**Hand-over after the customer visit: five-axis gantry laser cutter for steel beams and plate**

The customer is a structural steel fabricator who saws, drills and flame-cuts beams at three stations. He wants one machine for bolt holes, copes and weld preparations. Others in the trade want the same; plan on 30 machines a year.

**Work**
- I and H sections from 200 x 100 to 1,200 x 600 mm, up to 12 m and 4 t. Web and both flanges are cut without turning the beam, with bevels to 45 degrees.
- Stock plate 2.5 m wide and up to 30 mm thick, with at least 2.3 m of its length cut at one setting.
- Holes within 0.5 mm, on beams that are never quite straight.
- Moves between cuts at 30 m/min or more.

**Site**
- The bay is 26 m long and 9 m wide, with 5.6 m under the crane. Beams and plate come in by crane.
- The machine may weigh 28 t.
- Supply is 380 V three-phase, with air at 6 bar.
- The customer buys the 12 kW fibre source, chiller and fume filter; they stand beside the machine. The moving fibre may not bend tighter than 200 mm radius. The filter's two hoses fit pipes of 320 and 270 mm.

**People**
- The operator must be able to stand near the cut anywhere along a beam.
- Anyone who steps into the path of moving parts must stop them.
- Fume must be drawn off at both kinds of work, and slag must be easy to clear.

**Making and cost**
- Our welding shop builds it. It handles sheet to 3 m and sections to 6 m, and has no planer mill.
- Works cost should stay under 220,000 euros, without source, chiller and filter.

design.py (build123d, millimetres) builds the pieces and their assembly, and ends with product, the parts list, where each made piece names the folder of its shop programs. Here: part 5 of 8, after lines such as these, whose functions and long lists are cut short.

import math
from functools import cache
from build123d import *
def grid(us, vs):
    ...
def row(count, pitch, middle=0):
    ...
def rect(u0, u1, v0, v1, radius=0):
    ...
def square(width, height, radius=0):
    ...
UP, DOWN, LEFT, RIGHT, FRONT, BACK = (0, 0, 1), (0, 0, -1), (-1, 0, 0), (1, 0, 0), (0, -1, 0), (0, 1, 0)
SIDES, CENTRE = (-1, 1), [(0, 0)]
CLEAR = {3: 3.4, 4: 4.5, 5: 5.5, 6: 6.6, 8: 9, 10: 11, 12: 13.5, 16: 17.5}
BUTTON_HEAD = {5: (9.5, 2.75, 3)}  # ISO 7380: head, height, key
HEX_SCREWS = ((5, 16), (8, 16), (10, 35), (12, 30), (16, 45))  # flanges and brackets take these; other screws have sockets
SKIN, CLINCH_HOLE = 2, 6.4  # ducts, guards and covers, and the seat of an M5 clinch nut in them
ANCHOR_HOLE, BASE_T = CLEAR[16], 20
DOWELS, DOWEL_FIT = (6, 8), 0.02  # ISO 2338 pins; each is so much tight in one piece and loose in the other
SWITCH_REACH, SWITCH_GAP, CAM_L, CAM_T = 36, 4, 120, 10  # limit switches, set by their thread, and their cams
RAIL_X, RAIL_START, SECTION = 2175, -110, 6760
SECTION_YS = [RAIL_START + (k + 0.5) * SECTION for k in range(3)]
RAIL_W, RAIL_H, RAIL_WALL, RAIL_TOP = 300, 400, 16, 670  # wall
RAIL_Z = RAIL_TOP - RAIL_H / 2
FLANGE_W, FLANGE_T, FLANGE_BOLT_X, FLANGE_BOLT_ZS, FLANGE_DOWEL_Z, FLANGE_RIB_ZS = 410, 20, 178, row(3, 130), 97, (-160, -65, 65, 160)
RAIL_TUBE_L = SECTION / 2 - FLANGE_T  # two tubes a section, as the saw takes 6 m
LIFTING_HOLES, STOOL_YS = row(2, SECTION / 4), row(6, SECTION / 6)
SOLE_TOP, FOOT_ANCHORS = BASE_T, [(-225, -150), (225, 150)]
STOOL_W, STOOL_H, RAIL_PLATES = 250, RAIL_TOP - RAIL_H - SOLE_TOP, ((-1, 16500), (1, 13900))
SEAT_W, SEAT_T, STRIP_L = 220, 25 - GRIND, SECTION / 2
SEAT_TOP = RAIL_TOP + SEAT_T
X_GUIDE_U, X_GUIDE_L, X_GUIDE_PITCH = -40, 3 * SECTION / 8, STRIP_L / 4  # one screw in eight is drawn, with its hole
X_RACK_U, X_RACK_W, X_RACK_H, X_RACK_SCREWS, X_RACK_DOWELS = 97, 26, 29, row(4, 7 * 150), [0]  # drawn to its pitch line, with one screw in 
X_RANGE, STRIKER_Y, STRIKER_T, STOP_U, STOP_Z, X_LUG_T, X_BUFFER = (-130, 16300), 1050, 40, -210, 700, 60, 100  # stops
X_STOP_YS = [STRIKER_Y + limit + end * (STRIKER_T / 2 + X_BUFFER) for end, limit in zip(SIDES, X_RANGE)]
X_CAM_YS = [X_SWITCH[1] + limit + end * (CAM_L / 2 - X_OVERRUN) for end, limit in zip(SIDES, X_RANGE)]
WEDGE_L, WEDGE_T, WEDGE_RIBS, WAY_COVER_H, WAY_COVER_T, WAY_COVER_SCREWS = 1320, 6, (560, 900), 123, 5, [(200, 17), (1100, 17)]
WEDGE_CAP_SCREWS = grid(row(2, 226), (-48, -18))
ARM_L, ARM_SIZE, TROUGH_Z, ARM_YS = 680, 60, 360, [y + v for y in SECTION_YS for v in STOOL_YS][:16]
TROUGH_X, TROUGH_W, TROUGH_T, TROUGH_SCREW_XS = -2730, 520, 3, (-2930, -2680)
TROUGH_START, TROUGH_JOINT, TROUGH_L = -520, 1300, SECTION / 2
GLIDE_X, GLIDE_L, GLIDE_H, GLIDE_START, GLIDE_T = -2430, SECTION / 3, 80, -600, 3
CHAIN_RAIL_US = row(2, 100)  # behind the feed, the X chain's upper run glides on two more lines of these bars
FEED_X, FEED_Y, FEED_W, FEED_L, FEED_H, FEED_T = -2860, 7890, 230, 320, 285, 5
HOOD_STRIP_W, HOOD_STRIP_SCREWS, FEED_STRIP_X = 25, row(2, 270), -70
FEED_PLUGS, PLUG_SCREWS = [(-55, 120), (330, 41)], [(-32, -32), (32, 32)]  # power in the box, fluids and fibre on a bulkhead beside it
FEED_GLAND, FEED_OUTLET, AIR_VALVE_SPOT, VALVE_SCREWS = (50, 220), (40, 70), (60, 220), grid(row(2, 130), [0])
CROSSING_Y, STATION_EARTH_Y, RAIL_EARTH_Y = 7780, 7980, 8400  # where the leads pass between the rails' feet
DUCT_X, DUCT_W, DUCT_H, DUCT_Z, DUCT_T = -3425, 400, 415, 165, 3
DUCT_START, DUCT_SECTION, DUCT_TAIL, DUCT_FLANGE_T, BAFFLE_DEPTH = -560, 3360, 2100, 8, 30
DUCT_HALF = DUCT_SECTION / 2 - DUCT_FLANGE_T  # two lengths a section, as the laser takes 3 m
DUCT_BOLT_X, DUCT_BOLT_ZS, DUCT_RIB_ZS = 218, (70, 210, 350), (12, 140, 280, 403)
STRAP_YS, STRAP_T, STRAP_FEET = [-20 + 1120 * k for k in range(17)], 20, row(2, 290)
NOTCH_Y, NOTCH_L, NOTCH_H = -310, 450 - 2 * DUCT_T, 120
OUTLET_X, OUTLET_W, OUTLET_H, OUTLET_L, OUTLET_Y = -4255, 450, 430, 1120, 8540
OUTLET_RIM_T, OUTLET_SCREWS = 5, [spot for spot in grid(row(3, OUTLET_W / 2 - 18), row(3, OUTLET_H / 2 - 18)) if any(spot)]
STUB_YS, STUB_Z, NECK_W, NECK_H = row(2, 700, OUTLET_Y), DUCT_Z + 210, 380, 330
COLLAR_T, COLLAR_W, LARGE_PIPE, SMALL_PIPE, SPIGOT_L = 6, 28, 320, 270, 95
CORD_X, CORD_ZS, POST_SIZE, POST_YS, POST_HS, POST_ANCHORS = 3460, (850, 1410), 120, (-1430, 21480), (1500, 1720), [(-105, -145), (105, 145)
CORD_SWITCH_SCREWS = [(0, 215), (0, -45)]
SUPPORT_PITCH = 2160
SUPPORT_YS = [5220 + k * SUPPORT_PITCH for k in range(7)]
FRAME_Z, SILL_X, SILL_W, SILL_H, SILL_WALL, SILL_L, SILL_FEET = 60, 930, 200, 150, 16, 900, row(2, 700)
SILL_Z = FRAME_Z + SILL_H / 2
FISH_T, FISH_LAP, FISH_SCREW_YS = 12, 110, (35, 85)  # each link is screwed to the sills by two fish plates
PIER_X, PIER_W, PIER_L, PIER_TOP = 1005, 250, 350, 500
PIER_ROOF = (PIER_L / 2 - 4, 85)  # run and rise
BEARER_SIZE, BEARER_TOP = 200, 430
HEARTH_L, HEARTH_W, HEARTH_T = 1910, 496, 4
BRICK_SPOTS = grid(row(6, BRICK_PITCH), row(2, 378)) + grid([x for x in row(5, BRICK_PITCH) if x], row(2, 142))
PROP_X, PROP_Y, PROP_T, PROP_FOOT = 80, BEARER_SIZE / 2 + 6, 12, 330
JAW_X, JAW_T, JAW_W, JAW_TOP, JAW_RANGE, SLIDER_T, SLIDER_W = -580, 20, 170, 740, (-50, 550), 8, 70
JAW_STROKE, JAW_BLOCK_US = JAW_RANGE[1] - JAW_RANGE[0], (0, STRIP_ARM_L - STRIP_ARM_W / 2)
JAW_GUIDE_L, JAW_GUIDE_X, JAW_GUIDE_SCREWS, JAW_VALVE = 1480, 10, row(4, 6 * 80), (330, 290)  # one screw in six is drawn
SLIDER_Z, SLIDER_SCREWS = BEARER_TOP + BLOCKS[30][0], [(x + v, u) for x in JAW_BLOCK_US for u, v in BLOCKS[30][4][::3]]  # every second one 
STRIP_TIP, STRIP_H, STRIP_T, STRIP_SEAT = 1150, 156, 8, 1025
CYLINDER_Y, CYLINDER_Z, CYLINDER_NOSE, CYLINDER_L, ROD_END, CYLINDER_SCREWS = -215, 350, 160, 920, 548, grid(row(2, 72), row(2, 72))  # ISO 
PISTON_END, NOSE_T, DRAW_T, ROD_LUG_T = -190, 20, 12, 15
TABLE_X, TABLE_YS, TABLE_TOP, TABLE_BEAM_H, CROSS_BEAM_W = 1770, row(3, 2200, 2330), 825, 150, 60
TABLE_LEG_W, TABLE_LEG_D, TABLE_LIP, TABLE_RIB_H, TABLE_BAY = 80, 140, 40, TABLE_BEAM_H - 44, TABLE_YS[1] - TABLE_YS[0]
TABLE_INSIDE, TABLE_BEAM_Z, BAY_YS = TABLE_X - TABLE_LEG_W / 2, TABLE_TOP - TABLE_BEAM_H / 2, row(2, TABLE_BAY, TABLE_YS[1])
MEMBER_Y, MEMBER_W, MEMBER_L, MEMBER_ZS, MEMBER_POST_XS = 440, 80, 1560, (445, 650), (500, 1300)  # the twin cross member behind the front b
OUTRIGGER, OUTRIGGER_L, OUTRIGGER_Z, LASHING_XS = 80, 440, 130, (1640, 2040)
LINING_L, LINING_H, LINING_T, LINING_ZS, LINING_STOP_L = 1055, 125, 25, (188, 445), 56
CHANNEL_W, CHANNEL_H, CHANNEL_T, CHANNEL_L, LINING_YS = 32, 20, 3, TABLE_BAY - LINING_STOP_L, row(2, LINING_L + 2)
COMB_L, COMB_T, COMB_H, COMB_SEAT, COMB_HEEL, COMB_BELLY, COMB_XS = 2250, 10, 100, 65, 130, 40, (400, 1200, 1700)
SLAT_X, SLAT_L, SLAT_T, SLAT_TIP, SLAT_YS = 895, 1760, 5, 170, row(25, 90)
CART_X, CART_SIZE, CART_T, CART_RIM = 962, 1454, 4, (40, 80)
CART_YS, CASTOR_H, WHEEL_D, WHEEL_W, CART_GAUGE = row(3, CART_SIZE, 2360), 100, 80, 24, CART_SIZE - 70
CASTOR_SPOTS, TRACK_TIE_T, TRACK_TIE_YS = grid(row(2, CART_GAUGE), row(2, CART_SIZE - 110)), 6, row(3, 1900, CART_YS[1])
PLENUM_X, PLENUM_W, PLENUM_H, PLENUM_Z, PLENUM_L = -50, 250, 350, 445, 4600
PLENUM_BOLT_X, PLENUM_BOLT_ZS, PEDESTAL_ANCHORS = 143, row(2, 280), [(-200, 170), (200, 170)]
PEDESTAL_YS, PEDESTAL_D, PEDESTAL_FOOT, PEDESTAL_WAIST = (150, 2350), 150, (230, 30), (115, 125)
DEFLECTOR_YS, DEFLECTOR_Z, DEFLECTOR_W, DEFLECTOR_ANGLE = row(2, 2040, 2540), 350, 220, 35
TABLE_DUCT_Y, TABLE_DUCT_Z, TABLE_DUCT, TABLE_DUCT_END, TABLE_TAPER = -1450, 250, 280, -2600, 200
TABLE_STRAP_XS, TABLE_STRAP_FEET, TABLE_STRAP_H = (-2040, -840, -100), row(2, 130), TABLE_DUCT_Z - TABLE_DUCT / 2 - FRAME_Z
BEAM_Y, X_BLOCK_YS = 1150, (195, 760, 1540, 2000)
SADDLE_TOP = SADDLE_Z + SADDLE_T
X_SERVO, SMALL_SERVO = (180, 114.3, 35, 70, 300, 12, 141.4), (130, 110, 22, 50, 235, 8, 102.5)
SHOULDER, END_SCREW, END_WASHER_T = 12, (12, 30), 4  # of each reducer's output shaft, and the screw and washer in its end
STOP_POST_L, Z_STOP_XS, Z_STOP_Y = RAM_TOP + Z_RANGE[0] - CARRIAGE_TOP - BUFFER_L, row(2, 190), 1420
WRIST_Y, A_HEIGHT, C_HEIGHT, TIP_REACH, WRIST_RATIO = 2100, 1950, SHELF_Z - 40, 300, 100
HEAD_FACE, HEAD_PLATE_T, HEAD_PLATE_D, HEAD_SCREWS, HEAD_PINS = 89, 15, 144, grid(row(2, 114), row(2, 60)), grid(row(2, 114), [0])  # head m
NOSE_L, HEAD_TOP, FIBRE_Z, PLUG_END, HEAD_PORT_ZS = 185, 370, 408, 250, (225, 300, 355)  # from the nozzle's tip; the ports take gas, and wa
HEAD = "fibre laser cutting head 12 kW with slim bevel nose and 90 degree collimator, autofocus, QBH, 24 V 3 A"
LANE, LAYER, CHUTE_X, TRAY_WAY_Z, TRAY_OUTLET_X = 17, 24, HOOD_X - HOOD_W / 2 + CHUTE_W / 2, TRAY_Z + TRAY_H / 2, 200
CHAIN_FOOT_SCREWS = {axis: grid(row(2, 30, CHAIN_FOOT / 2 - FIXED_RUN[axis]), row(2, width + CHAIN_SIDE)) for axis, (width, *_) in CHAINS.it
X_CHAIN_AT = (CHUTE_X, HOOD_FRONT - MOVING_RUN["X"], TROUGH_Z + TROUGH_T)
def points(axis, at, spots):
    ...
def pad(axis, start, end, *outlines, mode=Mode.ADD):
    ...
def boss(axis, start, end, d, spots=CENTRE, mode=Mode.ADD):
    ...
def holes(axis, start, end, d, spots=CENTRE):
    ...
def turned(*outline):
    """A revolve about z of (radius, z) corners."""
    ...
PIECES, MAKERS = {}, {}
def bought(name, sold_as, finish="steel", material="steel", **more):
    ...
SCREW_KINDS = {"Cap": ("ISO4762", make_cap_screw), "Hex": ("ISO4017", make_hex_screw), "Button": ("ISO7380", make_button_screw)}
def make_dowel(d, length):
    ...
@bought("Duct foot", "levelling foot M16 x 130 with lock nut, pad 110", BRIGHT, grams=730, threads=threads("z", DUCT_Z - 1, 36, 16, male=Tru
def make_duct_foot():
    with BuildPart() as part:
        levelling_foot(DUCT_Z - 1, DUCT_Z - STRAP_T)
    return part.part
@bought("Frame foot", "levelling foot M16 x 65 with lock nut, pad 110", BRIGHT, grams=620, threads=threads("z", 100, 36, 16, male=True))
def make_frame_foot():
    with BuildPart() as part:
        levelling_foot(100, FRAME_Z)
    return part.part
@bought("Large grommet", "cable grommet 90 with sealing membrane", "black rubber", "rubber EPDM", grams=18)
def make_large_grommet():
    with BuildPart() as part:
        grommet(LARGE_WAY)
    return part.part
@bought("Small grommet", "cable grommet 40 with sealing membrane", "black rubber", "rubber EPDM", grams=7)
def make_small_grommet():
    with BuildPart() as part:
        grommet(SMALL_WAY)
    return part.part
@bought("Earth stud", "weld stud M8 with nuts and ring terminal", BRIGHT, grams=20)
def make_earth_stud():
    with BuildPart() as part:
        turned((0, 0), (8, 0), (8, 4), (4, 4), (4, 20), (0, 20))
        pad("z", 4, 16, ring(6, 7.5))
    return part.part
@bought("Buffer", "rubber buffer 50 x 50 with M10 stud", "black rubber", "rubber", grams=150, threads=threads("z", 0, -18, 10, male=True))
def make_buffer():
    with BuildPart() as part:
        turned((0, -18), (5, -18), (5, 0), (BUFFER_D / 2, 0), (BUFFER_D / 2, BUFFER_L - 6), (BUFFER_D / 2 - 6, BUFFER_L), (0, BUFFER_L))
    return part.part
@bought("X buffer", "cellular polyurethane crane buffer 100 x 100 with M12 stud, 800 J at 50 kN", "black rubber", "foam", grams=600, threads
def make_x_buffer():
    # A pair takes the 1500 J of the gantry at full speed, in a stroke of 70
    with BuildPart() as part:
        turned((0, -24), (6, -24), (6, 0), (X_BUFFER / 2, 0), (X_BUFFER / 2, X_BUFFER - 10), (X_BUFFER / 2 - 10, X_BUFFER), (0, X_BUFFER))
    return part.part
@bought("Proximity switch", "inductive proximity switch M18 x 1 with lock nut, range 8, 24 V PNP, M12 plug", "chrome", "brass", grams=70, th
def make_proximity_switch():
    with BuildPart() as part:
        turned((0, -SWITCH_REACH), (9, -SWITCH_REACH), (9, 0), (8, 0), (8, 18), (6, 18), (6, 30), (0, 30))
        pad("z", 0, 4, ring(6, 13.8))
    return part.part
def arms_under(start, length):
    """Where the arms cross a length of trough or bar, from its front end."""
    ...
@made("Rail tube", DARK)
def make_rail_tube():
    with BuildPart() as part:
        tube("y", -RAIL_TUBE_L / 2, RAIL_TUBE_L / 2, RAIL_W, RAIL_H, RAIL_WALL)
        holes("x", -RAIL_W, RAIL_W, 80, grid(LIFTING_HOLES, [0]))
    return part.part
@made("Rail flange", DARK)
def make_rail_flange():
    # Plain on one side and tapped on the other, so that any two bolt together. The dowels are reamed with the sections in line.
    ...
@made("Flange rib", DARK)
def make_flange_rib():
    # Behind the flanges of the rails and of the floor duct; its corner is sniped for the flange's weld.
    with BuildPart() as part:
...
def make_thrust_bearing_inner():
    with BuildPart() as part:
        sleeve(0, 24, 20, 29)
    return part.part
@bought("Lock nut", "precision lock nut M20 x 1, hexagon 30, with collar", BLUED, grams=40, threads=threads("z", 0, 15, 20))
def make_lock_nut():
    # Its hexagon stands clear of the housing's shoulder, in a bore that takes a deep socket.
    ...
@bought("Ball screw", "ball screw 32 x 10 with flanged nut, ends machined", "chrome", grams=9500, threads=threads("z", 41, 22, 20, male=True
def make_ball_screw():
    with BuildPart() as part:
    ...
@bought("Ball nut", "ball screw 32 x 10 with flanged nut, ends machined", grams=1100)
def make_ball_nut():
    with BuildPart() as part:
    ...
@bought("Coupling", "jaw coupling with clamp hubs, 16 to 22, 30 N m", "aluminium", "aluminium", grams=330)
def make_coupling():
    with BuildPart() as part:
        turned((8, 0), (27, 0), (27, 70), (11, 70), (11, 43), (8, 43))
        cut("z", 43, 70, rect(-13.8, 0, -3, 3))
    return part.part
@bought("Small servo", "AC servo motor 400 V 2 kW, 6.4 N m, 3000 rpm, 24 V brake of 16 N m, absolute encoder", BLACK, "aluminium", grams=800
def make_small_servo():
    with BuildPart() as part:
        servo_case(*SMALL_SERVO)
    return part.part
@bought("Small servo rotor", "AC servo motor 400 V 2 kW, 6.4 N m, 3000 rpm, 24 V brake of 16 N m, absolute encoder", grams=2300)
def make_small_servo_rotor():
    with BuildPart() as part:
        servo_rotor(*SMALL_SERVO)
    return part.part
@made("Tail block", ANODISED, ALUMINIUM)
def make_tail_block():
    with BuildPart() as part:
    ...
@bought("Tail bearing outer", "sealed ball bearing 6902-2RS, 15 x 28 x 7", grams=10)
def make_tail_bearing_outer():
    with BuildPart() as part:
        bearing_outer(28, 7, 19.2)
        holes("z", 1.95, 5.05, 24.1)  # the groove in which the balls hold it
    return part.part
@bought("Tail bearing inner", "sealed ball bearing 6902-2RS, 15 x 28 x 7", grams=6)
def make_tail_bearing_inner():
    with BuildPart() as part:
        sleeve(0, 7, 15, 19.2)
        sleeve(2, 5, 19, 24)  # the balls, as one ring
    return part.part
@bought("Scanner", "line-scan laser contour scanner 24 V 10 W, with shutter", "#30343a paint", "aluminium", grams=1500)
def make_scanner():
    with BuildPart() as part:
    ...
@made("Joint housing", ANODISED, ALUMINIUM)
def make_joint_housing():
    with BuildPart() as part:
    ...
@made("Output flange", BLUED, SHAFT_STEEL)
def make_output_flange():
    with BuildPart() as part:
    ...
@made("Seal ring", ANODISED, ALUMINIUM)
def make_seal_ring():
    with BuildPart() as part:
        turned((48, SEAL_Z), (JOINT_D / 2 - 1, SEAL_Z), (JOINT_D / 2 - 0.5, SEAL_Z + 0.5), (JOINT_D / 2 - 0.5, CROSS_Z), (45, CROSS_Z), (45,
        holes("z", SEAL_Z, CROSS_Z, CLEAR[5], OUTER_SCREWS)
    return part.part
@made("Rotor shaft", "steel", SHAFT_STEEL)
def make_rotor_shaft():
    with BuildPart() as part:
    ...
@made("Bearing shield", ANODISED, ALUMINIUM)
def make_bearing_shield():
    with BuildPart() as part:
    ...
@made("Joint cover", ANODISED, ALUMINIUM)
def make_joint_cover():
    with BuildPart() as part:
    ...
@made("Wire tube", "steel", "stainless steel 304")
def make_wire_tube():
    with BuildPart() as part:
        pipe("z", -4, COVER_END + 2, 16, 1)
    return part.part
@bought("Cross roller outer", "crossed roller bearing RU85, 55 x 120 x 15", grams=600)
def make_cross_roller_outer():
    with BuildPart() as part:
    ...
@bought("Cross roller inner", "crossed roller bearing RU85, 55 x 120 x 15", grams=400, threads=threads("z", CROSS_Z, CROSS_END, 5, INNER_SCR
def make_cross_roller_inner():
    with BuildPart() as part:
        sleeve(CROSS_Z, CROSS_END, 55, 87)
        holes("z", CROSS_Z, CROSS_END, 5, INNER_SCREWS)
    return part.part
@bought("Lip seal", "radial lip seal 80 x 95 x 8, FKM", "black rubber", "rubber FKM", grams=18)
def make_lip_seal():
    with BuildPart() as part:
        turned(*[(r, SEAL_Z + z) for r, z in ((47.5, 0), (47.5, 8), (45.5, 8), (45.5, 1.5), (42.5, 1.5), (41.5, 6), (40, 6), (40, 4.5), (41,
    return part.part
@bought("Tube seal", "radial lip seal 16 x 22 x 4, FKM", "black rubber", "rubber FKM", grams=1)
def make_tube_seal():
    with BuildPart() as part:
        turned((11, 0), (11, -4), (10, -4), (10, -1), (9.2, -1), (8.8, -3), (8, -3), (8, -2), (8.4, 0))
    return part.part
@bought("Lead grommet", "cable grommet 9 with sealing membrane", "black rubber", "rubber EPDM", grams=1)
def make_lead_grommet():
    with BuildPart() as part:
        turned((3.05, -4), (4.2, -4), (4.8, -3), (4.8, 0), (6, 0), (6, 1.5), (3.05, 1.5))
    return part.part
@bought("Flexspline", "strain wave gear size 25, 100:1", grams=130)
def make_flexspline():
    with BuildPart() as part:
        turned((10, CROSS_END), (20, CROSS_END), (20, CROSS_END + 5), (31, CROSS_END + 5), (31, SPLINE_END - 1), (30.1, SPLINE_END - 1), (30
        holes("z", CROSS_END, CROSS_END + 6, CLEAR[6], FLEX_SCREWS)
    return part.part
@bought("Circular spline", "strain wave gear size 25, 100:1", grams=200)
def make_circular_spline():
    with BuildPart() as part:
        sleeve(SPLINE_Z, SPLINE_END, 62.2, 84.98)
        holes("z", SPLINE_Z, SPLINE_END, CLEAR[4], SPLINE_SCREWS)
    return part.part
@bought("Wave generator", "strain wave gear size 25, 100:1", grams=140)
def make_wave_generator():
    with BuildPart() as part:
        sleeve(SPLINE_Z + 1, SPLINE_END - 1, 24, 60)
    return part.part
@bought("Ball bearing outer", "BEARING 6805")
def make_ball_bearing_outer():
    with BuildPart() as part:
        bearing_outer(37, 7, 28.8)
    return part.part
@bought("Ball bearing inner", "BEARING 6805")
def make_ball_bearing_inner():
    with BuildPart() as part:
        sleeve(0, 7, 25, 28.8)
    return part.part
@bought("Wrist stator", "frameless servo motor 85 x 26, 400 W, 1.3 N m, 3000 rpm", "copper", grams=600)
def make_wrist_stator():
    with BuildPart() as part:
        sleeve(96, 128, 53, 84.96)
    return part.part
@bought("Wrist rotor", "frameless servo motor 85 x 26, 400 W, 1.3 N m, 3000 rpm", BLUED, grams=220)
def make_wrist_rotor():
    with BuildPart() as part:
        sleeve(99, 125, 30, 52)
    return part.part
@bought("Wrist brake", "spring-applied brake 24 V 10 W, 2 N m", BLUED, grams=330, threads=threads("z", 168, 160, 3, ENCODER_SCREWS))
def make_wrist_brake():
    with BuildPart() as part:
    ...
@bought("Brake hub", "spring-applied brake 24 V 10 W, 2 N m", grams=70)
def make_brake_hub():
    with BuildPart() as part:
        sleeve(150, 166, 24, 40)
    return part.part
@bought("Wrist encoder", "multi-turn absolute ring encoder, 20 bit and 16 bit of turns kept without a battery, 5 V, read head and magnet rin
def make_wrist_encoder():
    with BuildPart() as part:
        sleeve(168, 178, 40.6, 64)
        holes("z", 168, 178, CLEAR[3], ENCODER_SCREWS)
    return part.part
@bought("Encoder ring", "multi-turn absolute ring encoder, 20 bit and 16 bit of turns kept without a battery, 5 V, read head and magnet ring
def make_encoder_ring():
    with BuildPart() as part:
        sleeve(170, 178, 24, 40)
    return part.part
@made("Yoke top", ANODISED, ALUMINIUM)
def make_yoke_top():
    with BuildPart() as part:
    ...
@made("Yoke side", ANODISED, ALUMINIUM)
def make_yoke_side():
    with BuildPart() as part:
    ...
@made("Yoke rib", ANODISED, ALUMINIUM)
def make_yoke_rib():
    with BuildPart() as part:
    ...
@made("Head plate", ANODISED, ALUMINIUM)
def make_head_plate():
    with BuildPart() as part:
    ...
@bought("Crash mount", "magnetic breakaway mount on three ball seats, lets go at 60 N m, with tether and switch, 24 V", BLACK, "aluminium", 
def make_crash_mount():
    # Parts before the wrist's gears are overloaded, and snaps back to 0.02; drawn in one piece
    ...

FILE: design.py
@bought("Cutting head", HEAD, "#45484d paint", "aluminium", grams=8200)
def make_cutting_head():
    with BuildPart() as part:
        turned((0, 0), (1.5, 0), (8, 14), (14, 18), (14, 26), (18, 30), (18, NOSE_L - 14), (30, NOSE_L - 6), (30, NOSE_L), (0, NOSE_L))  # nozzle, ceramic body and slim nose
        pad("z", NOSE_L, NOSE_L + 16, square(96, 96, 12))  # cover glass drawer
        pad("z", NOSE_L + 16, NOSE_L + 20, square(84, 84, 10))
        pad("x", -46, 46, [(-46, NOSE_L + 20), (46, NOSE_L + 20), (HEAD_FACE - 12, TIP_REACH - 45, 20), (HEAD_FACE - 12, HEAD_TOP, 40), (-46, HEAD_TOP)])  # focus module
        pad("y", HEAD_FACE - 12, HEAD_FACE, rect(-66, 66, TIP_REACH - 42, TIP_REACH + 42, 12))
        boss("x", 46, 76, 16, grid([-10], HEAD_PORT_ZS))
        holes("y", HEAD_FACE - 12, HEAD_FACE, 6 + DOWEL_FIT, [(x, z + TIP_REACH) for x, z in HEAD_PINS])
        holes("y", HEAD_FACE - 12, HEAD_FACE, CLEAR[6], [(x, z + TIP_REACH) for x, z in HEAD_SCREWS])
        half = FIBRE_Z - HEAD_TOP
        pad("x", -half, half, [(-half, HEAD_TOP), (half, HEAD_TOP), (half, FIBRE_Z), (0, FIBRE_Z + half), (-half, FIBRE_Z + half)])  # the mirror that turns the beam down
        for start, end, d in ((half, 75, 2 * half - 4), (75, 100, 50), (100, PLUG_END - 45, 36), (PLUG_END - 45, PLUG_END, 22)):  # lens cell, socket and the fibre's plug
            boss("y", -start, -end, d, [(0, FIBRE_Z)])
    return part.part


# ============================== Assembly ==============================
PLACES, BODIES, JOINS, MOUNTED, BOXES, EARTHS, CLAMPS = {}, {"bed": []}, [], [], {}, {}, {}


def facing(origin, z_dir, x_dir=None):
    return (Plane(origin, x_dir, z_dir) if x_dir else Plane(origin, z_dir=z_dir)).location


def between(a, b, x_dir):
    return facing(a, Vector(b) - Vector(a), x_dir)


def flip(side, axis="Z"):
    """Half a turn for the left-hand copy."""
    return Rot(**{axis: 0 if side > 0 else 180})


def toward(side):
    return (side, 0, 0)

@cache
def corners_of(piece):
    box = MAKERS[piece]().bounding_box()
    return [(x, y, z) for x in (box.min.X, box.max.X) for y in (box.min.Y, box.max.Y) for z in (box.min.Z, box.max.Z)]


def meet(a, b):
    return shared(a, b)[0] > -0.7


def shared(a, b):
    """How far the boxes of two copies overlap, shortest first."""
    return sorted(min(hi1, hi2) - max(lo1, lo2) for (lo1, hi1), (lo2, hi2) in zip(BOXES[a], BOXES[b]))


class Unit:
    """Copies that are put together in order, aside, and then fitted as one."""

    def __init__(self, name, at=(0, 0, 0), body="bed"):
        self.name, self.at, self.body, self.steps = name, at if isinstance(at, Location) else Pos(at), body, []

    def way(self, direction):
        return [round(v, 6) for v in (self.at * Pos(direction)).position - self.at.position]

    def copy(self, piece, place=(0, 0, 0), body=None):
        place = self.at * (place if isinstance(place, Location) else Pos(place))
        PLACES.setdefault(piece, []).append(place)
        name = f"{piece}-{len(PLACES[piece])}"
        BODIES.setdefault(body or self.body, []).append(name)
        BOXES[name] = [(min(v), max(v)) for v in zip(*[tuple((place * Pos(corner)).position) for corner in corners_of(piece)])]
        return name

    def step(self, names, come=UP, travel=60, onward=()):
        """onward: further straight moves, where the way out isn't straight."""
        way = {"path": [self.way(move) for move in (Vector(come) * travel, *onward)]} if onward else {"from": self.way(come), "travel": travel}
        self.steps.append({"put": list(names), **way})
        return names

    def put(self, piece, *places, come=UP, travel=60, onward=(), body=None, **joins):
        """Copies of one piece. weld=, glue=, rests= and so on list what each is joined to, where it meets it."""
        names = [self.copy(piece, place, body) for place in places or [(0, 0, 0)]]
        for how, others in joins.items():
            JOINS.extend([name, other, how] for name in names for other in others if meet(name, other) and shared(name, other)[1] > 1)
        together = not any(meet(a, b) for k, a in enumerate(names) for b in names[:k])
        for some in [names] if together else [[name] for name in names]:
            self.step(some, come, travel, onward)
        return names

    def butt(self, piece, *places, **how):
        """Lengths of one piece that are butt-welded end to end."""
        names = self.put(piece, *places, **how)
        JOINS.extend([a, b, "weld"] for a, b in zip(names, names[1:]))
        return names

    def screw(self, d, length, come, spots, kind="Cap", body=None, travel=0, onward=()):
        """Class 8.8, set with medium thread locker."""
        kind = "Hex" if (d, length) in HEX_SCREWS else kind
        piece, (standard, make) = f"{kind} screw M{d}x{length}", SCREW_KINDS[kind]
        PIECES[piece], MAKERS[piece] = {"bought": f"{standard} M{d}x{length}"}, lambda: make(d, length)
        return self.put(piece, *[facing(spot, come) for spot in spots], come=come, travel=travel or length + 2, onward=onward, body=body)

    def rail_screws(self, d, length, come, spots, blocks, shift):
        """Those that lie under a block go in while it is pushed aside."""
        under = lambda spot, block: all(low - 20 < v < high + 20 for v, (low, high) in zip((self.at * Pos(spot)).position, BOXES[block]))
        covered = [spot for spot in spots if any(under(spot, block) for block in blocks)]
        self.screw(d, length, come, [spot for spot in spots if spot not in covered])
        if covered:
            self.screw(d, length, come, covered)
            self.steps[-1]["aside"] = {block: self.way(shift) for block in blocks}

    def dowel(self, d, length, come, spots, tight):
        """Each spot is the deep end of a pin."""
        piece = f"Dowel {d}x{length}"
        PIECES[piece], MAKERS[piece] = {"bought": f"ISO2338 {d}x{length}"}, lambda: make_dowel(d, length)
        self.put(piece, *[facing(spot, come) for spot in spots], come=come, travel=length + 2, press=tight)

    def clinch(self, sheet, come, spots):
        self.put("Clinch nut", *[facing(spot, come) for spot in spots], come=come, travel=10, press=sheet)

    def grommet(self, size, wall, at, come):
        self.put(f"{size} grommet", facing(at, come), come=come, travel=14, press=wall)

    def earth(self, name, steel, at, come):
        """A stud on steel; in aluminium, a screw with a toothed washer under its ring terminal."""
        EARTHS[name] = on(self.body, *[(self.at * facing(at, come) * Pos(Z=z)).position for z in ((60, 20) if steel else (45, BUTTON_HEAD[5][1]))])
        if steel:
            self.put("Earth stud", facing(at, come), come=come, travel=10, weld=steel)
        else:
            self.screw(5, 8, come, [at], "Button")

    def fit(self, unit, come=UP, travel=100, onward=()):
        self.steps.append({"group": unit.name, "steps": unit.steps})
        self.step(["@" + unit.name], come, travel, onward)


def bolt_flanges(unit, x, y, z, d, length, reach, heights, t, lift=0):
    """Two like flanges that meet at y: three screws go in from each side. With a lift, they are brought down beside the ribs."""
    for side in SIDES[::-1]:
        onward = [(100 * side, 0, 0), (0, 0, lift)] if lift else []
        unit.screw(d, length, (0, -side, 0), [(x + side * reach, y - side * t, z + h) for h in heights], onward=onward)


def flange_ribs(unit, reach, y, heights, end, steel):
    """Ribs on both sides of a tube, behind the flange whose back lies at y."""
    for hand in SIDES:
        unit.put("Flange rib", *[Pos(hand * reach, y, z) * flip(hand, "Y") * flip(-end, "X") for z in heights], come=toward(hand), weld=steel)


def fit_rails(hall):
    flanges = {}
    for side in SIDES:
        for k, y in enumerate(SECTION_YS):
            last = flanges.get(1)
            section = Unit(f"rail section {k + 1} {'left' if side < 0 else 'right'}", (side * RAIL_X, y, 0))
            tubes = section.butt("Rail tube", *[(0, v, RAIL_Z) for v in row(2, RAIL_TUBE_L)])
            for end in SIDES:
                flange = section.put("Rail flange", Pos(0, end * (SECTION - FLANGE_T) / 2, RAIL_Z) * flip(end), come=(0, end, 0), weld=tubes)
                flange_ribs(section, RAIL_W / 2, end * RAIL_TUBE_L, [RAIL_Z + z for z in FLANGE_RIB_ZS], end, tubes + flange)
                flanges[end] = flange
            section.put("Rail seat", *[Pos(0, v, RAIL_TOP) * flip(side) for v in row(2, STRIP_L)], weld=tubes)
            stools = section.put("Stool", *[(0, v, SOLE_TOP) for v in STOOL_YS], come=DOWN, weld=tubes)
            plates = section.put("Foundation plate", *[(0, v, 0) for v in STOOL_YS], come=DOWN, weld=stools)
            MOUNTED.extend(plates)
            for hand in SIDES:
                section.put("Stool gusset", *[Pos(hand * STOOL_W / 2, v, SOLE_TOP) * flip(hand) for v in STOOL_YS], come=toward(hand), travel=150, weld=stools + plates)
            for end, stop, cam in zip(SIDES, X_STOP_YS, X_CAM_YS):
                if abs(stop - y) < SECTION / 2:
                    section.put("X stop lug", Pos(side * STOP_U, stop + end * X_LUG_T / 2 - y, STOP_Z) * flip(side), come=toward(-side), weld=tubes)
                    section.put("Limit cam", Pos(-side * RAIL_W / 2, cam - y, SADDLE_TOP - SWITCH_REACH - SWITCH_GAP) * flip(-side), come=toward(-side), weld=tubes)
            for hand, at in RAIL_PLATES:
                if hand == side and abs(at - y) < SECTION / 2:
                    section.put("Rail plate", (-RAIL_W / 2, at - y, RAIL_TOP - 90), come=LEFT, weld=tubes)
            if k == 1 and side > 0:
                section.earth("right rail", stools, (-STOOL_W / 2, RAIL_EARTH_Y - y, 220), LEFT)
            if side < 0:
                section.put("Trough arm", *[(-RAIL_W / 2, v, TROUGH_Z - ARM_SIZE / 2) for v in STOOL_YS if y + v in ARM_YS], come=LEFT, weld=tubes)
            x, joint = side * RAIL_X, y - SECTION / 2
            hall.fit(section, UP, 800)
            if k:
                bolt_flanges(hall, x, joint, RAIL_Z, 16, 45, FLANGE_BOLT_X, FLANGE_BOLT_ZS, FLANGE_T, RAIL_TOP)
                for end, tight in zip(SIDES, (flanges[-1], last)):
                    hall.dowel(8, 2 * FLANGE_T, (0, end, 0), [(x - end * FLANGE_BOLT_X, joint - end * FLANGE_T, RAIL_Z + FLANGE_DOWEL_Z)], tight)


def fit_trough(hall):
    lengths = [Pos(TROUGH_X, y, TROUGH_Z) * Rot(Z=90) for y in (TROUGH_START, TROUGH_JOINT, TROUGH_JOINT + TROUGH_L)]
    for piece, place in zip(("Front trough", "Trough"), lengths):
        hall.put(piece, place)
    last, feed, outside = Unit("feed trough"), (FEED_X, FEED_Y, TROUGH_Z + TROUGH_T), FEED_X + FEED_W / 2
    tray = last.put("Trough", lengths[2])
    last.clinch(tray, DOWN, [(CHUTE_X + v, X_CHAIN_AT[1] - u, TROUGH_Z) for u, v in CHAIN_FOOT_SCREWS["X"]])
    wall = last.put("Feed box", feed, weld=tray)
    last.put("Hood strip", facing((FEED_X + FEED_STRIP_X, FEED_Y, feed[2] + FEED_H), LEFT, BACK), weld=wall)
    last.put("Fluid bulkhead", feed, weld=tray)
    hall.fit(last)
    hall.screw(6, 14, UP, points("z", feed[2], grid(TROUGH_SCREW_XS, [y for y in ARM_YS if y < TROUGH_JOINT + 2 * TROUGH_L])))
    starts = [GLIDE_START + k * GLIDE_L for k in range(7)]
    bars = grid([GLIDE_X], starts) + grid([CHUTE_X + u for u in CHAIN_RAIL_US], [y for y in starts if y > FEED_Y])
    hall.put("Glide bar", *points("z", TROUGH_Z + GLIDE_H / 2, bars), travel=100)
    hall.screw(6, 14, UP, [(x, y + v, TROUGH_Z + GLIDE_T) for x, y in bars for v in arms_under(GLIDE_START, GLIDE_L)], travel=GLIDE_H + 15)
    hall.grommet("Small", wall, (FEED_X + FEED_GLAND[0], FEED_Y + FEED_L / 2, feed[2] + FEED_GLAND[1]), BACK)
    hall.grommet("Large", wall, (outside, FEED_Y + FEED_OUTLET[0], feed[2] + FEED_OUTLET[1]), RIGHT)
    hall.earth("feed box", wall, (FEED_X - FEED_GLAND[0], FEED_Y + FEED_L / 2, feed[2] + FEED_GLAND[1]), BACK)
    y, z = FEED_Y + AIR_VALVE_SPOT[0], feed[2] + AIR_VALVE_SPOT[1]
    hall.put("Air valve", (outside, y, z), come=RIGHT)
    hall.screw(5, 16, RIGHT, [(outside + 4, y + v, z + w) for v, w in VALVE_SCREWS])
    plugs = [(FEED_X + x, FEED_Y + FEED_L / 2, feed[2] + z) for x, z in FEED_PLUGS]
    hall.put("Supply connector", *plugs, come=BACK)
    hall.screw(5, 16, BACK, [(x + u, y + 5, z + w) for x, y, z in plugs for u, w in PLUG_SCREWS])
    hall.put("Feed box hood", feed)
    hall.screw(5, 8, UP, [(FEED_X + FEED_STRIP_X, FEED_Y + v, feed[2] + FEED_H + TROUGH_T) for v in HOOD_STRIP_SCREWS], "Button")


def fit_x_guides(hall):
    seats, lengths = [y + v for y in SECTION_YS for v in row(2, STRIP_L)], row(8, X_GUIDE_L, SECTION_YS[1])
    for side in SIDES:
        x = side * RAIL_X
        guide, bar = x + side * X_GUIDE_U, x + side * X_RACK_U
        blocks = []
        for y in lengths:
            riding = [hall.copy("X block", (guide, v, SEAT_TOP), "gantry") for v in X_BLOCK_YS if abs(v - y) < X_GUIDE_L / 2]
            blocks += hall.step([hall.copy("X guide", (guide, y, SEAT_TOP))] + riding)[1:]
        hall.rail_screws(12, 45, UP, [(guide, y + v, SEAT_TOP + 21) for y in seats for v in row(4, X_GUIDE_PITCH)], blocks, (0, 200, 0))
        hall.put("X rack", *[(bar, y, SEAT_TOP) for y in seats])
        hall.screw(8, 35, UP, [(bar, y + v, SEAT_TOP + 20) for y in seats for v in X_RACK_SCREWS])
        hall.dowel(8, 40, UP, [(bar, y + v, SEAT_TOP - 18) for y in seats for v in X_RACK_DOWELS], [name for name in BOXES if name.startswith("Rail seat")])
        for end, stop in zip(SIDES, X_STOP_YS):
            hall.put("X buffer", facing((x + side * STOP_U, stop, STOP_Z), (0, -end, 0)), come=(0, -end, 0), travel=30)
        for end, y in zip(SIDES, (RAIL_START, RAIL_START + 3 * SECTION)):
            wedge = Unit(f"wedge {'front' if end < 0 else 'rear'} {'left' if side < 0 else 'right'}", Pos(x, y, RAIL_TOP) * flip(end))
            root = wedge.put("Wedge root", Pos(0, FLANGE_T / 2, -RAIL_H / 2) * flip(-1))
            deck = wedge.put("Wedge deck", come=BACK, weld=root)
            cheeks = wedge.put("Wedge cheek", *[(u, 0, 0) for u in row(2, RAIL_W - WEDGE_T)], come=BACK, weld=root + deck)
            wedge.put("Wedge rib", *[(0, v + WEDGE_T, -245 + (v - WEDGE_RIBS[0]) * 0.31) for v in WEDGE_RIBS], come=DOWN, travel=130, weld=cheeks)
            wedge.put("Wedge rib", (0, WEDGE_L - WEDGE_T, 0), come=BACK, weld=cheeks + deck)
            wedge.put("Wedge cap", (0, WEDGE_L - WEDGE_T, 0), come=BACK)
            wedge.screw(6, 14, BACK, points("y", WEDGE_L, WEDGE_CAP_SCREWS))
            hall.fit(wedge, (0, end, 0))
            bolt_flanges(hall, x, y, RAIL_Z, 16, 45, FLANGE_BOLT_X, FLANGE_BOLT_ZS, FLANGE_T)
            hall.put("Way cover", wedge.at * facing((0, 0, WAY_COVER_H), DOWN, BACK), travel=130)
            for hand in SIDES:
                hall.screw(6, 14, toward(hand), [(x + hand * (RAIL_W / 2 + WAY_COVER_T), y + end * v, RAIL_TOP + z) for v, z in WAY_COVER_SCREWS])


def fit_floor_duct(hall):
    for k in range(6):
        start, length = DUCT_START + k * DUCT_SECTION, DUCT_SECTION if k < 5 else DUCT_TAIL
        middle = start + length / 2
        section = Unit(f"duct section {k + 1}", (DUCT_X, middle, DUCT_Z))
        floors, walls, tops = [], [], []
        kind = "Duct" if k < 5 else "Duct tail"
        for v in row(2, DUCT_HALF) if k < 5 else [0]:
            notched, tapped = v > 0 and k == 1, v > 0 and k == 2
            floors += section.put(f"{kind} floor", (0, v, 0), weld=floors)
            for hand in SIDES:
                piece = "Duct notch wall" if notched else "Duct outlet wall" if tapped and hand < 0 else f"{kind} wall"
                walls += section.put(piece, (hand * (DUCT_W - DUCT_T) / 2, v, 0), weld=floors + walls)
            if notched:
                section.put("Duct notch bridge", Pos(0, v + NOTCH_Y, NOTCH_H + DUCT_T) * Rot(X=180), travel=DUCT_H, weld=floors + walls)
            tops += section.put(f"{kind} top", (0, v, 0), weld=walls + tops)
        sides = floors + walls + tops
        if k in (0, 5):
            end = 1 if k else -1
            section.put("Duct baffle", (0, end * (length / 2 - BAFFLE_DEPTH), 0), come=(0, end, 0), weld=sides)
        for end in SIDES:
            flange = section.put("Duct flange", Pos(0, end * (length - DUCT_FLANGE_T) / 2, 0) * flip(end), come=(0, end, 0), weld=sides)
            if (k, end) in ((0, -1), (5, 1)):
                section.put("Belt shelf", (0, end * (length / 2 + 25), DUCT_H), come=(0, end, 0), weld=flange)
            else:
                flange_ribs(section, DUCT_W / 2, end * (length / 2 - DUCT_FLANGE_T), DUCT_RIB_ZS, end, walls + flange)
        straps = [y - middle for y in STRAP_YS if start < y < start + length]
        section.put("Foot strap", *[(0, v, 0) for v in straps], come=DOWN, weld=floors)
        spots = grid(STRAP_FEET, straps)
        if k == 2:
            section.earth("duct", walls, (DUCT_W / 2, FEED_Y + FEED_L - middle, DUCT_H - 100), RIGHT)
            across, box = OUTLET_X - DUCT_X, (OUTLET_X - DUCT_X, OUTLET_Y - middle, OUTLET_H / 2)
            stubs = []
            for y in STUB_YS:
                at = Pos(across + OUTLET_W / 2, y - middle, STUB_Z - DUCT_Z)
                half = section.put("Outlet stub", at, come=LEFT, weld=walls)
                half += section.put("Outlet stub", at * Rot(X=180), come=LEFT, weld=half + walls)
                section.put("Neck collar", at * Pos(X=330), at * Pos(X=265), come=LEFT, travel=350, weld=half)
                stubs += half
            shell = section.put("Outlet floor", Pos(box) * flip(-1), come=LEFT, weld=stubs)
            shell += section.put("Outlet shell", Pos(box) * Rot(X=180), weld=shell)
            mouth = box[1] - OUTLET_L / 2
            section.put("Outlet rim", (across, mouth, box[2]), come=FRONT, weld=shell)
            section.put("Outlet lid", (across, mouth - OUTLET_RIM_T, box[2]), come=FRONT)
            section.screw(5, 8, FRONT, [(across + u, mouth - OUTLET_RIM_T - SKIN, box[2] + z) for u, z in OUTLET_SCREWS], "Button")
            rear = section.put("Outlet end", Pos(box) * Pos(Y=OUTLET_L / 2), come=BACK, weld=shell)
            section.put("Large spigot", Pos(box) * facing((0, OUTLET_L / 2 + SKIN, 0), BACK), come=BACK, weld=rear)
            section.put("Foot strap", *[(across, v, 0) for v in row(2, 960, box[1])], come=DOWN, weld=shell[:1])
            spots += grid([across + u for u in STRAP_FEET], row(2, 960, box[1]))
        MOUNTED.extend(section.put("Duct foot", *points("z", -DUCT_Z, spots), come=DOWN, travel=20))
        hall.fit(section, UP, 700)
        if k:
            bolt_flanges(hall, DUCT_X, start, DUCT_Z, 8, 16, DUCT_BOLT_X, DUCT_BOLT_ZS, DUCT_FLANGE_T)


def fit_posts(hall):
    for piece, y, height in zip(("Near post", "Far post"), POST_YS, POST_HS):
        post = Unit(piece.lower(), (CORD_X, y, 0))
        base = post.put("Post base")
        column = post.put(piece, weld=base)
        post.put("Post cap", (0, 0, height), weld=column)
        if piece == "Near post":
            post.put("Cord eye", *[(0, POST_SIZE / 2, z) for z in CORD_ZS], come=BACK, travel=140)
            post.put("Nut M8", *[facing((0, -POST_SIZE / 2, z), FRONT) for z in CORD_ZS], come=FRONT, travel=15)
        else:
            post.put("Cord switch", *[(0, -POST_SIZE / 2, z) for z in CORD_ZS], come=FRONT)
            post.screw(6, 14, FRONT, [(x, -POST_SIZE / 2 - 5, z + dz) for z in CORD_ZS for x, dz in CORD_SWITCH_SCREWS])
        MOUNTED.extend(base)
        hall.fit(post)


def fit_taper(unit, kind, at, come, size, length, duct):
    """The taper hangs along -z of its place, which is the way that its pieces come from."""
    turns = [at * Rot(Z=90 * k) for k in range(4)]
    sides = unit.put(f"{kind} taper side", *turns, come=come, weld=duct)
    plate = unit.put(f"{kind} taper ring", at * Pos(Z=-length), come=come, weld=sides)
    for turn in turns:
        place = turn * Rot(Z=45) * between((0, SKIN / math.sqrt(2) - size / 2, -length), (0, (SKIN - size) / math.sqrt(2), 0), RIGHT)
        unit.put(f"{kind} taper corner", place, come=(turn * Rot(Z=45) * Pos(FRONT)).position - at.position, weld=plate)
    return unit.put(f"{kind} spigot", at * Pos(Z=-length - 3 - SPIGOT_L), come=come, weld=plate)


def fit_beam_station(hall):
    for y in SUPPORT_YS:
        frame = Unit(f"support frame at {y}", (0, y, 0))
        bearer = frame.put("Bearer", (0, 0, BEARER_TOP - BEARER_SIZE / 2))
        for side in SIDES:
            pier = frame.put("Pier", (side * PIER_X, 0, 0), come=toward(side), weld=bearer)
            sill = frame.put("Sill", Pos(side * SILL_X, 0, SILL_Z) * flip(side), come=DOWN, weld=pier)
            run, rise = PIER_ROOF
            slope = between((0, run, 0), (0, 0, rise), (0, rise, run))
            frame.put("Pier roof", *[Pos(side * (PIER_X + 40), 0, PIER_TOP) * flip(end) * slope for end in SIDES], weld=pier)
            for end in SIDES if side < 0 else []:
                frame.put("Sill cap", Pos(side * SILL_X, end * SILL_L / 2, SILL_Z) * flip(end), come=(0, end, 0), weld=sill)
            frame.put("Strip post", (0, side * PROP_Y, 0), come=(0, side, 0), weld=bearer)
        frame.put("Cylinder bracket", (CYLINDER_NOSE, CYLINDER_Y, CYLINDER_Z), come=FRONT, weld=bearer)
        frame.put("Jaw valve", Pos(JAW_VALVE[0], -BEARER_SIZE / 2, JAW_VALVE[1]) * Rot(Z=-90), come=FRONT)
        frame.screw(5, 16, FRONT, [(JAW_VALVE[0] + u, -BEARER_SIZE / 2 - 4, JAW_VALVE[1] + z) for u, z in VALVE_SCREWS])
        MOUNTED.extend(frame.put("Frame foot", *points("z", 0, grid((-SILL_X, SILL_X), SILL_FEET)), come=DOWN, travel=50))
        hall.fit(frame)
    for y in SUPPORT_YS[:-1]:
        link = Unit(f"sill link at {y}", (SILL_X, y, SILL_Z))
        bar = link.put("Sill link")
        laps = [Pos(-SILL_W / 2, (SUPPORT_PITCH - end * (SUPPORT_PITCH - SILL_L)) / 2, 0) * flip(end, "X") for end in SIDES]
        link.put("Fish plate", *laps, come=LEFT, weld=bar)
        if y < STATION_EARTH_Y < y + SUPPORT_PITCH:
            link.earth("station", bar, (SILL_W / 2, STATION_EARTH_Y - y, 0), RIGHT)
        hall.fit(link, UP, 200)
        hall.screw(12, 30, LEFT, [tuple((link.at * lap * Pos(-FISH_T, -v, 0)).position) for lap in laps for v in FISH_SCREW_YS])
    arms, blocks, posts = [], [], [f"Strip post-{k + 1}" for k in range(2 * len(SUPPORT_YS))]
    for y in SUPPORT_YS:
        blocks += hall.step([hall.copy("Jaw guide", Pos(JAW_GUIDE_X, y, BEARER_TOP) * Rot(Z=90))] + [hall.copy("Narrow block", Pos(JAW_X + u, y, BEARER_TOP) * Rot(Z=90), "jaws") for u in JAW_BLOCK_US])[1:]
        nose = (CYLINDER_NOSE, y + CYLINDER_Y, CYLINDER_Z)
        hall.step([hall.copy("Cylinder", nose), hall.copy("Cylinder rod", nose, "jaws")], FRONT, 120)
    hall.rail_screws(8, 35, UP, [(JAW_GUIDE_X + x, y, BEARER_TOP + 14) for y in SUPPORT_YS for x in JAW_GUIDE_SCREWS], blocks, (240, 0, 0))
    hall.screw(10, 35, RIGHT, [(CYLINDER_NOSE + NOSE_T, y + CYLINDER_Y + v, CYLINDER_Z + w) for y in SUPPORT_YS for v, w in CYLINDER_SCREWS])
    for y in SUPPORT_YS:
        slider = Unit(f"slider at {y}", (JAW_X, y, 0), "jaws")
        plate = slider.put("Slider plate", (0, 0, SLIDER_Z))
        arms += slider.put("Jaw", weld=plate)
        bar = slider.put("Draw bar", (0, 0, SLIDER_Z), come=FRONT, weld=plate)
        slider.put("Rod lug", (ROD_END - JAW_X, CYLINDER_Y, CYLINDER_Z), come=RIGHT, weld=bar)
        hall.fit(slider, RIGHT, 45, [(0, 0, 900)])
    hall.screw(8, 16, UP, [(JAW_X + u, y + v, SLIDER_Z + SLIDER_T) for y in SUPPORT_YS for u, v in SLIDER_SCREWS], body="jaws")
    hall.put("Rod nut", *[facing((ROD_END + ROD_LUG_T, y + CYLINDER_Y, CYLINDER_Z), RIGHT) for y in SUPPORT_YS], come=RIGHT, travel=30, body="jaws")
    for k, y in enumerate(SUPPORT_YS):
        hearth = Unit(f"hearth at {y}", (0, y, PIER_TOP))
        plate = hearth.put("Hearth", rests=[f"Pier-{2 * k + n}" for n in (1, 2)])
        for side in SIDES:
            hearth.put("Hearth edge", Pos(Y=side * HEARTH_W / 2) * flip(side), come=(0, side, 0), weld=plate)
        hall.fit(hearth, UP, 700)
        hall.put("Fire brick", *[(x, y + v, PIER_TOP + HEARTH_T) for x, v in BRICK_SPOTS], travel=700, rests=plate)
    spans = [y + SUPPORT_PITCH / 2 for y in SUPPORT_YS[:-1]]
    hall.put("Shifting strip", *[(JAW_X + (-1) ** k * (STRIP_T / 2 + 0.1), y, STRIP_TIP) for k, y in enumerate(spans)], travel=100, body="jaws", rests=arms)
    hall.put("Fixed strip", *[(PROP_X, y, STRIP_TIP) for y in spans], travel=180, rests=posts)


def table_frame():
    table, middle, hands = Unit("plate table", (PLENUM_X, 0, 0)), TABLE_YS[1], [(side, flip(side)) for side in SIDES]
    cross = table.put("Table cross beam", (0, middle, TABLE_BEAM_Z))
    legs = table.put("Table leg", *[Pos(side * TABLE_X, middle, 0) * turn for side, turn in hands], weld=cross)
    beams = table.put("Table side beam", *points("z", TABLE_BEAM_Z, grid((-TABLE_X, TABLE_X), BAY_YS)), travel=200, weld=legs)
    legs += table.put("Table leg", *[Pos(side * TABLE_X, y, 0) * turn for side, turn in hands for y in TABLE_YS[::2]], travel=800, weld=beams)
    cross += table.put("Table cross beam", *[(0, y, TABLE_BEAM_Z) for y in TABLE_YS[::2]], travel=250, weld=legs)
    face, spots = TABLE_YS[0] - CROSS_BEAM_W / 2, grid((-TABLE_X, TABLE_X), TABLE_YS)
    lips = table.put("Table lip", *[(0, face, z) for z in row(2, TABLE_BEAM_H - 34, TABLE_BEAM_Z)], come=FRONT, weld=cross)
    table.put("Table rib", *[(x, face, TABLE_BEAM_Z) for x in row(3, 880)], come=FRONT, weld=cross + lips)
    table.put("Table leg plate", *points("z", TABLE_TOP - BASE_T, spots), weld=legs)
    table.put("Table leg plate", *points("z", FRAME_Z, spots), come=DOWN, weld=legs)
    hangers = [Pos(x + TABLE_LIP / 2, y + CROSS_BEAM_W / 2 + 5, PLENUM_Z + (PLENUM_H + TABLE_RIB_H) / 2) * Rot(Z=-90) for x, y in grid(row(2, PLENUM_W / 2), TABLE_YS)]
    plenum = table.put("Plenum", (0, 0, PLENUM_Z), come=DOWN, weld=table.put("Table rib", *hangers, come=BACK, weld=cross))
    table.put("Plenum cap", (0, PLENUM_L, PLENUM_Z), come=BACK, weld=plenum)
    table.put("Plenum flange", Pos(0, -DUCT_FLANGE_T / 2, PLENUM_Z) * flip(-1), come=FRONT, weld=plenum)
    front = TABLE_YS[0] - TABLE_LEG_D / 2
    for side, turn in hands:
        upper = table.put("Cross member", Pos(side * (TABLE_INSIDE - MEMBER_L), MEMBER_Y, MEMBER_ZS[1]) * turn, come=DOWN, travel=500, weld=beams)
        lower = table.put("Cross member", Pos(side * PLENUM_W / 2, MEMBER_Y, MEMBER_ZS[0]) * turn, come=DOWN, travel=300, weld=plenum)
        table.put("Table rib", *[(side * x, MEMBER_Y + MEMBER_W / 2 + TABLE_LIP, sum(MEMBER_ZS) / 2) for x in MEMBER_POST_XS], come=BACK, weld=upper + lower)
        outrigger = table.put("Table outrigger", Pos(side * (TABLE_X + TABLE_LEG_W / 2), front + OUTRIGGER / 2 + 12, OUTRIGGER_Z) * turn, come=toward(side), weld=legs)
        bosses = (side * LASHING_XS[0], MEMBER_Y - MEMBER_W / 2, MEMBER_ZS[0]), (side * LASHING_XS[1], front + 12, OUTRIGGER_Z)
        table.put("Lashing boss", *bosses, come=FRONT, weld=lower + outrigger)
        for z, roll in ((LINING_ZS[1], 0), (LINING_ZS[1], 180), (LINING_ZS[0], 0)):
            table.put("Table channel", *[Pos(side * (TABLE_INSIDE - CHANNEL_W / 2), y, z) * Rot(Z=90) * Rot(X=roll) for y in BAY_YS], come=DOWN, travel=z, weld=legs)
    table.earth("table", legs, (TABLE_X, TABLE_YS[2] + TABLE_LEG_D / 2, 200), BACK)
    cheeks = table.put("Pedestal cheek", *[(0, y + v, 0) for y in PEDESTAL_YS for v in row(2, PEDESTAL_D + 10)], come=DOWN, weld=plenum)
    (foot_x, foot_z), (waist_x, waist_z) = PEDESTAL_FOOT, PEDESTAL_WAIST
    slope = between((foot_x, 0, foot_z), (waist_x, 0, waist_z), (waist_z - foot_z, 0, foot_x - waist_x))
    for side, turn in hands:
        for place in (slope, Pos(waist_x, 0, waist_z)):
            table.put("Pedestal side", *[Pos(Y=y) * turn * place for y in PEDESTAL_YS], come=toward(side), travel=130, weld=cheeks)
        table.put("Slag deflector", *[Pos(side * PLENUM_W / 2, y, DEFLECTOR_Z) * turn * Rot(Y=DEFLECTOR_ANGLE) for y in DEFLECTOR_YS], come=toward(side), weld=plenum)
    MOUNTED.extend(table.put("Pedestal plate", *[(0, y, 0) for y in PEDESTAL_YS], come=DOWN, weld=cheeks))
    table.put("Comb", *[Pos(side * x, y, TABLE_TOP) * flip(middle - y) for side in SIDES for x in COMB_XS for y in row(2, COMB_L, middle)], travel=200, weld=cross)
    MOUNTED.extend(table.put("Frame foot", *points("z", 0, spots), come=DOWN, travel=50))
    return table


def fit_carts(hall, tracks):
    for side, hand in zip(SIDES, ("left", "right")):
        for k, y in list(enumerate(CART_YS))[::-1]:
            cart = Unit(f"{hand} cart {k + 1}", (PLENUM_X + side * CART_X, y, CHANNEL_T + CASTOR_H), "bed" if k else f"{hand} cart")
            floor, rim_z = cart.put("Cart floor"), CART_T + CART_RIM[1] / 2
            cart.put("Cart rim", *[Rot(Z=90 * n) * Pos(0, (CART_RIM[0] - CART_SIZE) / 2, rim_z) for n in range(4)], travel=100, weld=floor)
            for n, (u, v) in enumerate(CASTOR_SPOTS):
                fork, wheel = cart.step([cart.copy("Castor fork", (u, v, 0)), cart.copy("Castor wheel", (u, v, WHEEL_D / 2 - CASTOR_H), "bed" if k else f"{hand} cart wheel {n + 1}")], DOWN)
                JOINS.append([fork, floor[0], "weld"])
                JOINS.extend([wheel, track, "rests"] for track in tracks if k and meet(wheel, track))
            hall.fit(cart, FRONT, y + CART_SIZE / 2 - 150)

def fit_table(hall):
    tracks = []
    for side, hand in zip(SIDES, ("left", "right")):
        track = Unit(f"{hand} cart track", (PLENUM_X + side * CART_X, 0, 0))
        ties = track.put("Track tie", *[(0, y, 0) for y in TRACK_TIE_YS])
        tracks += track.put("Table channel", *[Pos(x, y) * Rot(Z=90) for x, y in grid(row(2, CART_GAUGE), row(2, CHANNEL_L, CART_YS[1]))], weld=ties)
        MOUNTED.extend(ties + tracks[-4:])
        hall.fit(track)
    hall.fit(table_frame(), UP, 20, [(0, -6500, 0)])  # on skates, as its outriggers reach under the rails
    channels, plenum, combs = [[name for name in BOXES if name.rpartition("-")[0] == piece] for piece in ("Table channel", "Plenum", "Comb")]
    for end, y in zip(SIDES, BAY_YS):
        for v in LINING_YS:
            way = {"come": (0, end, 0), "travel": (TABLE_BAY + TABLE_LEG_D + LINING_L) / 2 - v}
            boards = lambda z: [(PLENUM_X + side * (TABLE_INSIDE - CHANNEL_W / 2), y + end * v, z + CHANNEL_T) for side in SIDES]
            lowest = hall.put("Lining board", *boards(LINING_ZS[0]), rests=channels, **way)
            hall.put("Lining board", *boards(LINING_ZS[0] + LINING_H), rests=lowest, **way)
            hall.put("Lining board", *boards(LINING_ZS[1]), rests=channels, **way)
    for side in SIDES:
        spots = grid(TABLE_YS, [z + 30 for z in LINING_ZS])
        hall.put("Lining stop", *[Pos(spot) * flip(side) for spot in points("x", PLENUM_X + side * TABLE_INSIDE, spots)], come=toward(-side))
        hall.screw(6, 40, toward(-side), points("x", PLENUM_X + side * (TABLE_INSIDE - CHANNEL_W), spots))
    for side in SIDES:  # these shield the plenum's top from the beam
        flat = [Pos(PLENUM_X, y + v + 5, PLENUM_Z + (PLENUM_H + LINING_T) / 2) * Rot(Y=90 * side) for y in BAY_YS for v in LINING_YS]
        hall.put("Lining board", *flat, travel=350, rests=plenum)
    fit_carts(hall, tracks)
    slats = [Pos(PLENUM_X + side * SLAT_X, y + v, TABLE_TOP) * flip(side) for side in SIDES for y in row(2, COMB_L, TABLE_YS[1]) for v in SLAT_YS]
    hall.put("Slat", *slats, travel=80, rests=combs)

    duct = Unit("table duct")
    outlet = duct.put("Riser outlet cheek", (PLENUM_X - PLENUM_W / 2, 0, 0))
    wraps = duct.put("Riser top", (PLENUM_X, 0, 0), come=RIGHT, weld=outlet)
    wraps += duct.put("Riser bottom", (PLENUM_X, 0, 0), come=RIGHT, weld=outlet + wraps)
    cheeks = outlet + duct.put("Riser cheek", (PLENUM_X + PLENUM_W / 2 - SKIN, 0, 0), come=RIGHT, weld=wraps)
    duct.put("Plenum flange", (PLENUM_X, -1.5 * DUCT_FLANGE_T, PLENUM_Z), come=BACK, weld=cheeks + wraps)
    end = Pos(TABLE_DUCT_END, TABLE_DUCT_Y, TABLE_DUCT_Z)
    run = duct.put("Table duct", end, come=LEFT, weld=outlet)
    run += duct.put("Table duct", end * Rot(X=180), come=LEFT, weld=run + outlet)
    rims = duct.put("Table duct collar", end * Pos(X=2240), end * Pos(X=-COLLAR_T / 2), come=LEFT, travel=2300, weld=run)
    fit_taper(duct, "Small", end * Rot(Y=90), LEFT, TABLE_DUCT, TABLE_TAPER, rims)
    duct.put("Table duct strap", *[(x, TABLE_DUCT_Y, TABLE_DUCT_Z - TABLE_DUCT / 2) for x in TABLE_STRAP_XS], come=DOWN, weld=run[:1] + wraps[1:])
    MOUNTED.extend(duct.put("Frame foot", *points("z", 0, grid(TABLE_STRAP_XS, [TABLE_DUCT_Y + v for v in TABLE_STRAP_FEET])), come=DOWN, travel=50))
    bumper = facing((TABLE_STRAP_XS[1], TABLE_DUCT_Y + TABLE_DUCT / 2, CHANNEL_T + CASTOR_H + CART_T + CART_RIM[1] / 2), BACK)  # for the left carts
    duct.put("Stop post", bumper, come=BACK, weld=run[1:])
    duct.put("Buffer", bumper * Pos(Z=STOP_POST_L), come=BACK, travel=20)
    hall.fit(duct, FRONT)
    bolt_flanges(hall, PLENUM_X, -DUCT_FLANGE_T, PLENUM_Z, 8, 16, PLENUM_BOLT_X, PLENUM_BOLT_ZS, DUCT_FLANGE_T)


def fit_drive(unit, name, at, reducer, bodies):
    """A reducer on a plate whose top is the place's z = 0, its pinion below the plate and its servo above."""
    flange, pilot, length, shaft, reach, d, spacing, servo = reducer
    output, rotor = bodies
    spots = lambda z, pitch: [tuple((at * Pos(u, v, z)).position) for u, v in grid(row(2, pitch), row(2, pitch))]
    parts = unit.step([unit.copy(f"{name} reducer", at), unit.copy(f"{name} reducer output", at, output), unit.copy(f"{name} reducer input", at, rotor)], UP, reach + 5)
    for spot in spots(20, spacing):  # from above, so that the drive can be changed and its mesh set in place
        unit.screw(d, 35, UP, [spot], onward=[(Vector(spot) - (at * Pos(Z=20)).position) * 0.8, (0, 0, 450)])
    unit.put(f"{name} pinion", at * Pos(Z=-reach), come=DOWN, travel=reach, body=output)
    unit.put("End washer", at * Pos(Z=-reach), come=DOWN, travel=5, body=output)
    unit.screw(*END_SCREW, DOWN, [tuple((at * Pos(Z=-reach - END_WASHER_T)).position)], body=output)
    kind = "X servo" if servo is X_SERVO else "Small servo"
    motor = unit.step([unit.copy(kind, at * Pos(Z=length)), unit.copy(f"{kind} rotor", at * Pos(Z=length), rotor)], UP, servo[3] + 5)
    JOINS.append([parts[2], motor[1], "press"])  # a key and the reducer's own clamp hub, whose screw isn't drawn
    unit.screw(servo[5], 45 if servo is X_SERVO else 35, UP, spots(length + 16, servo[6]))
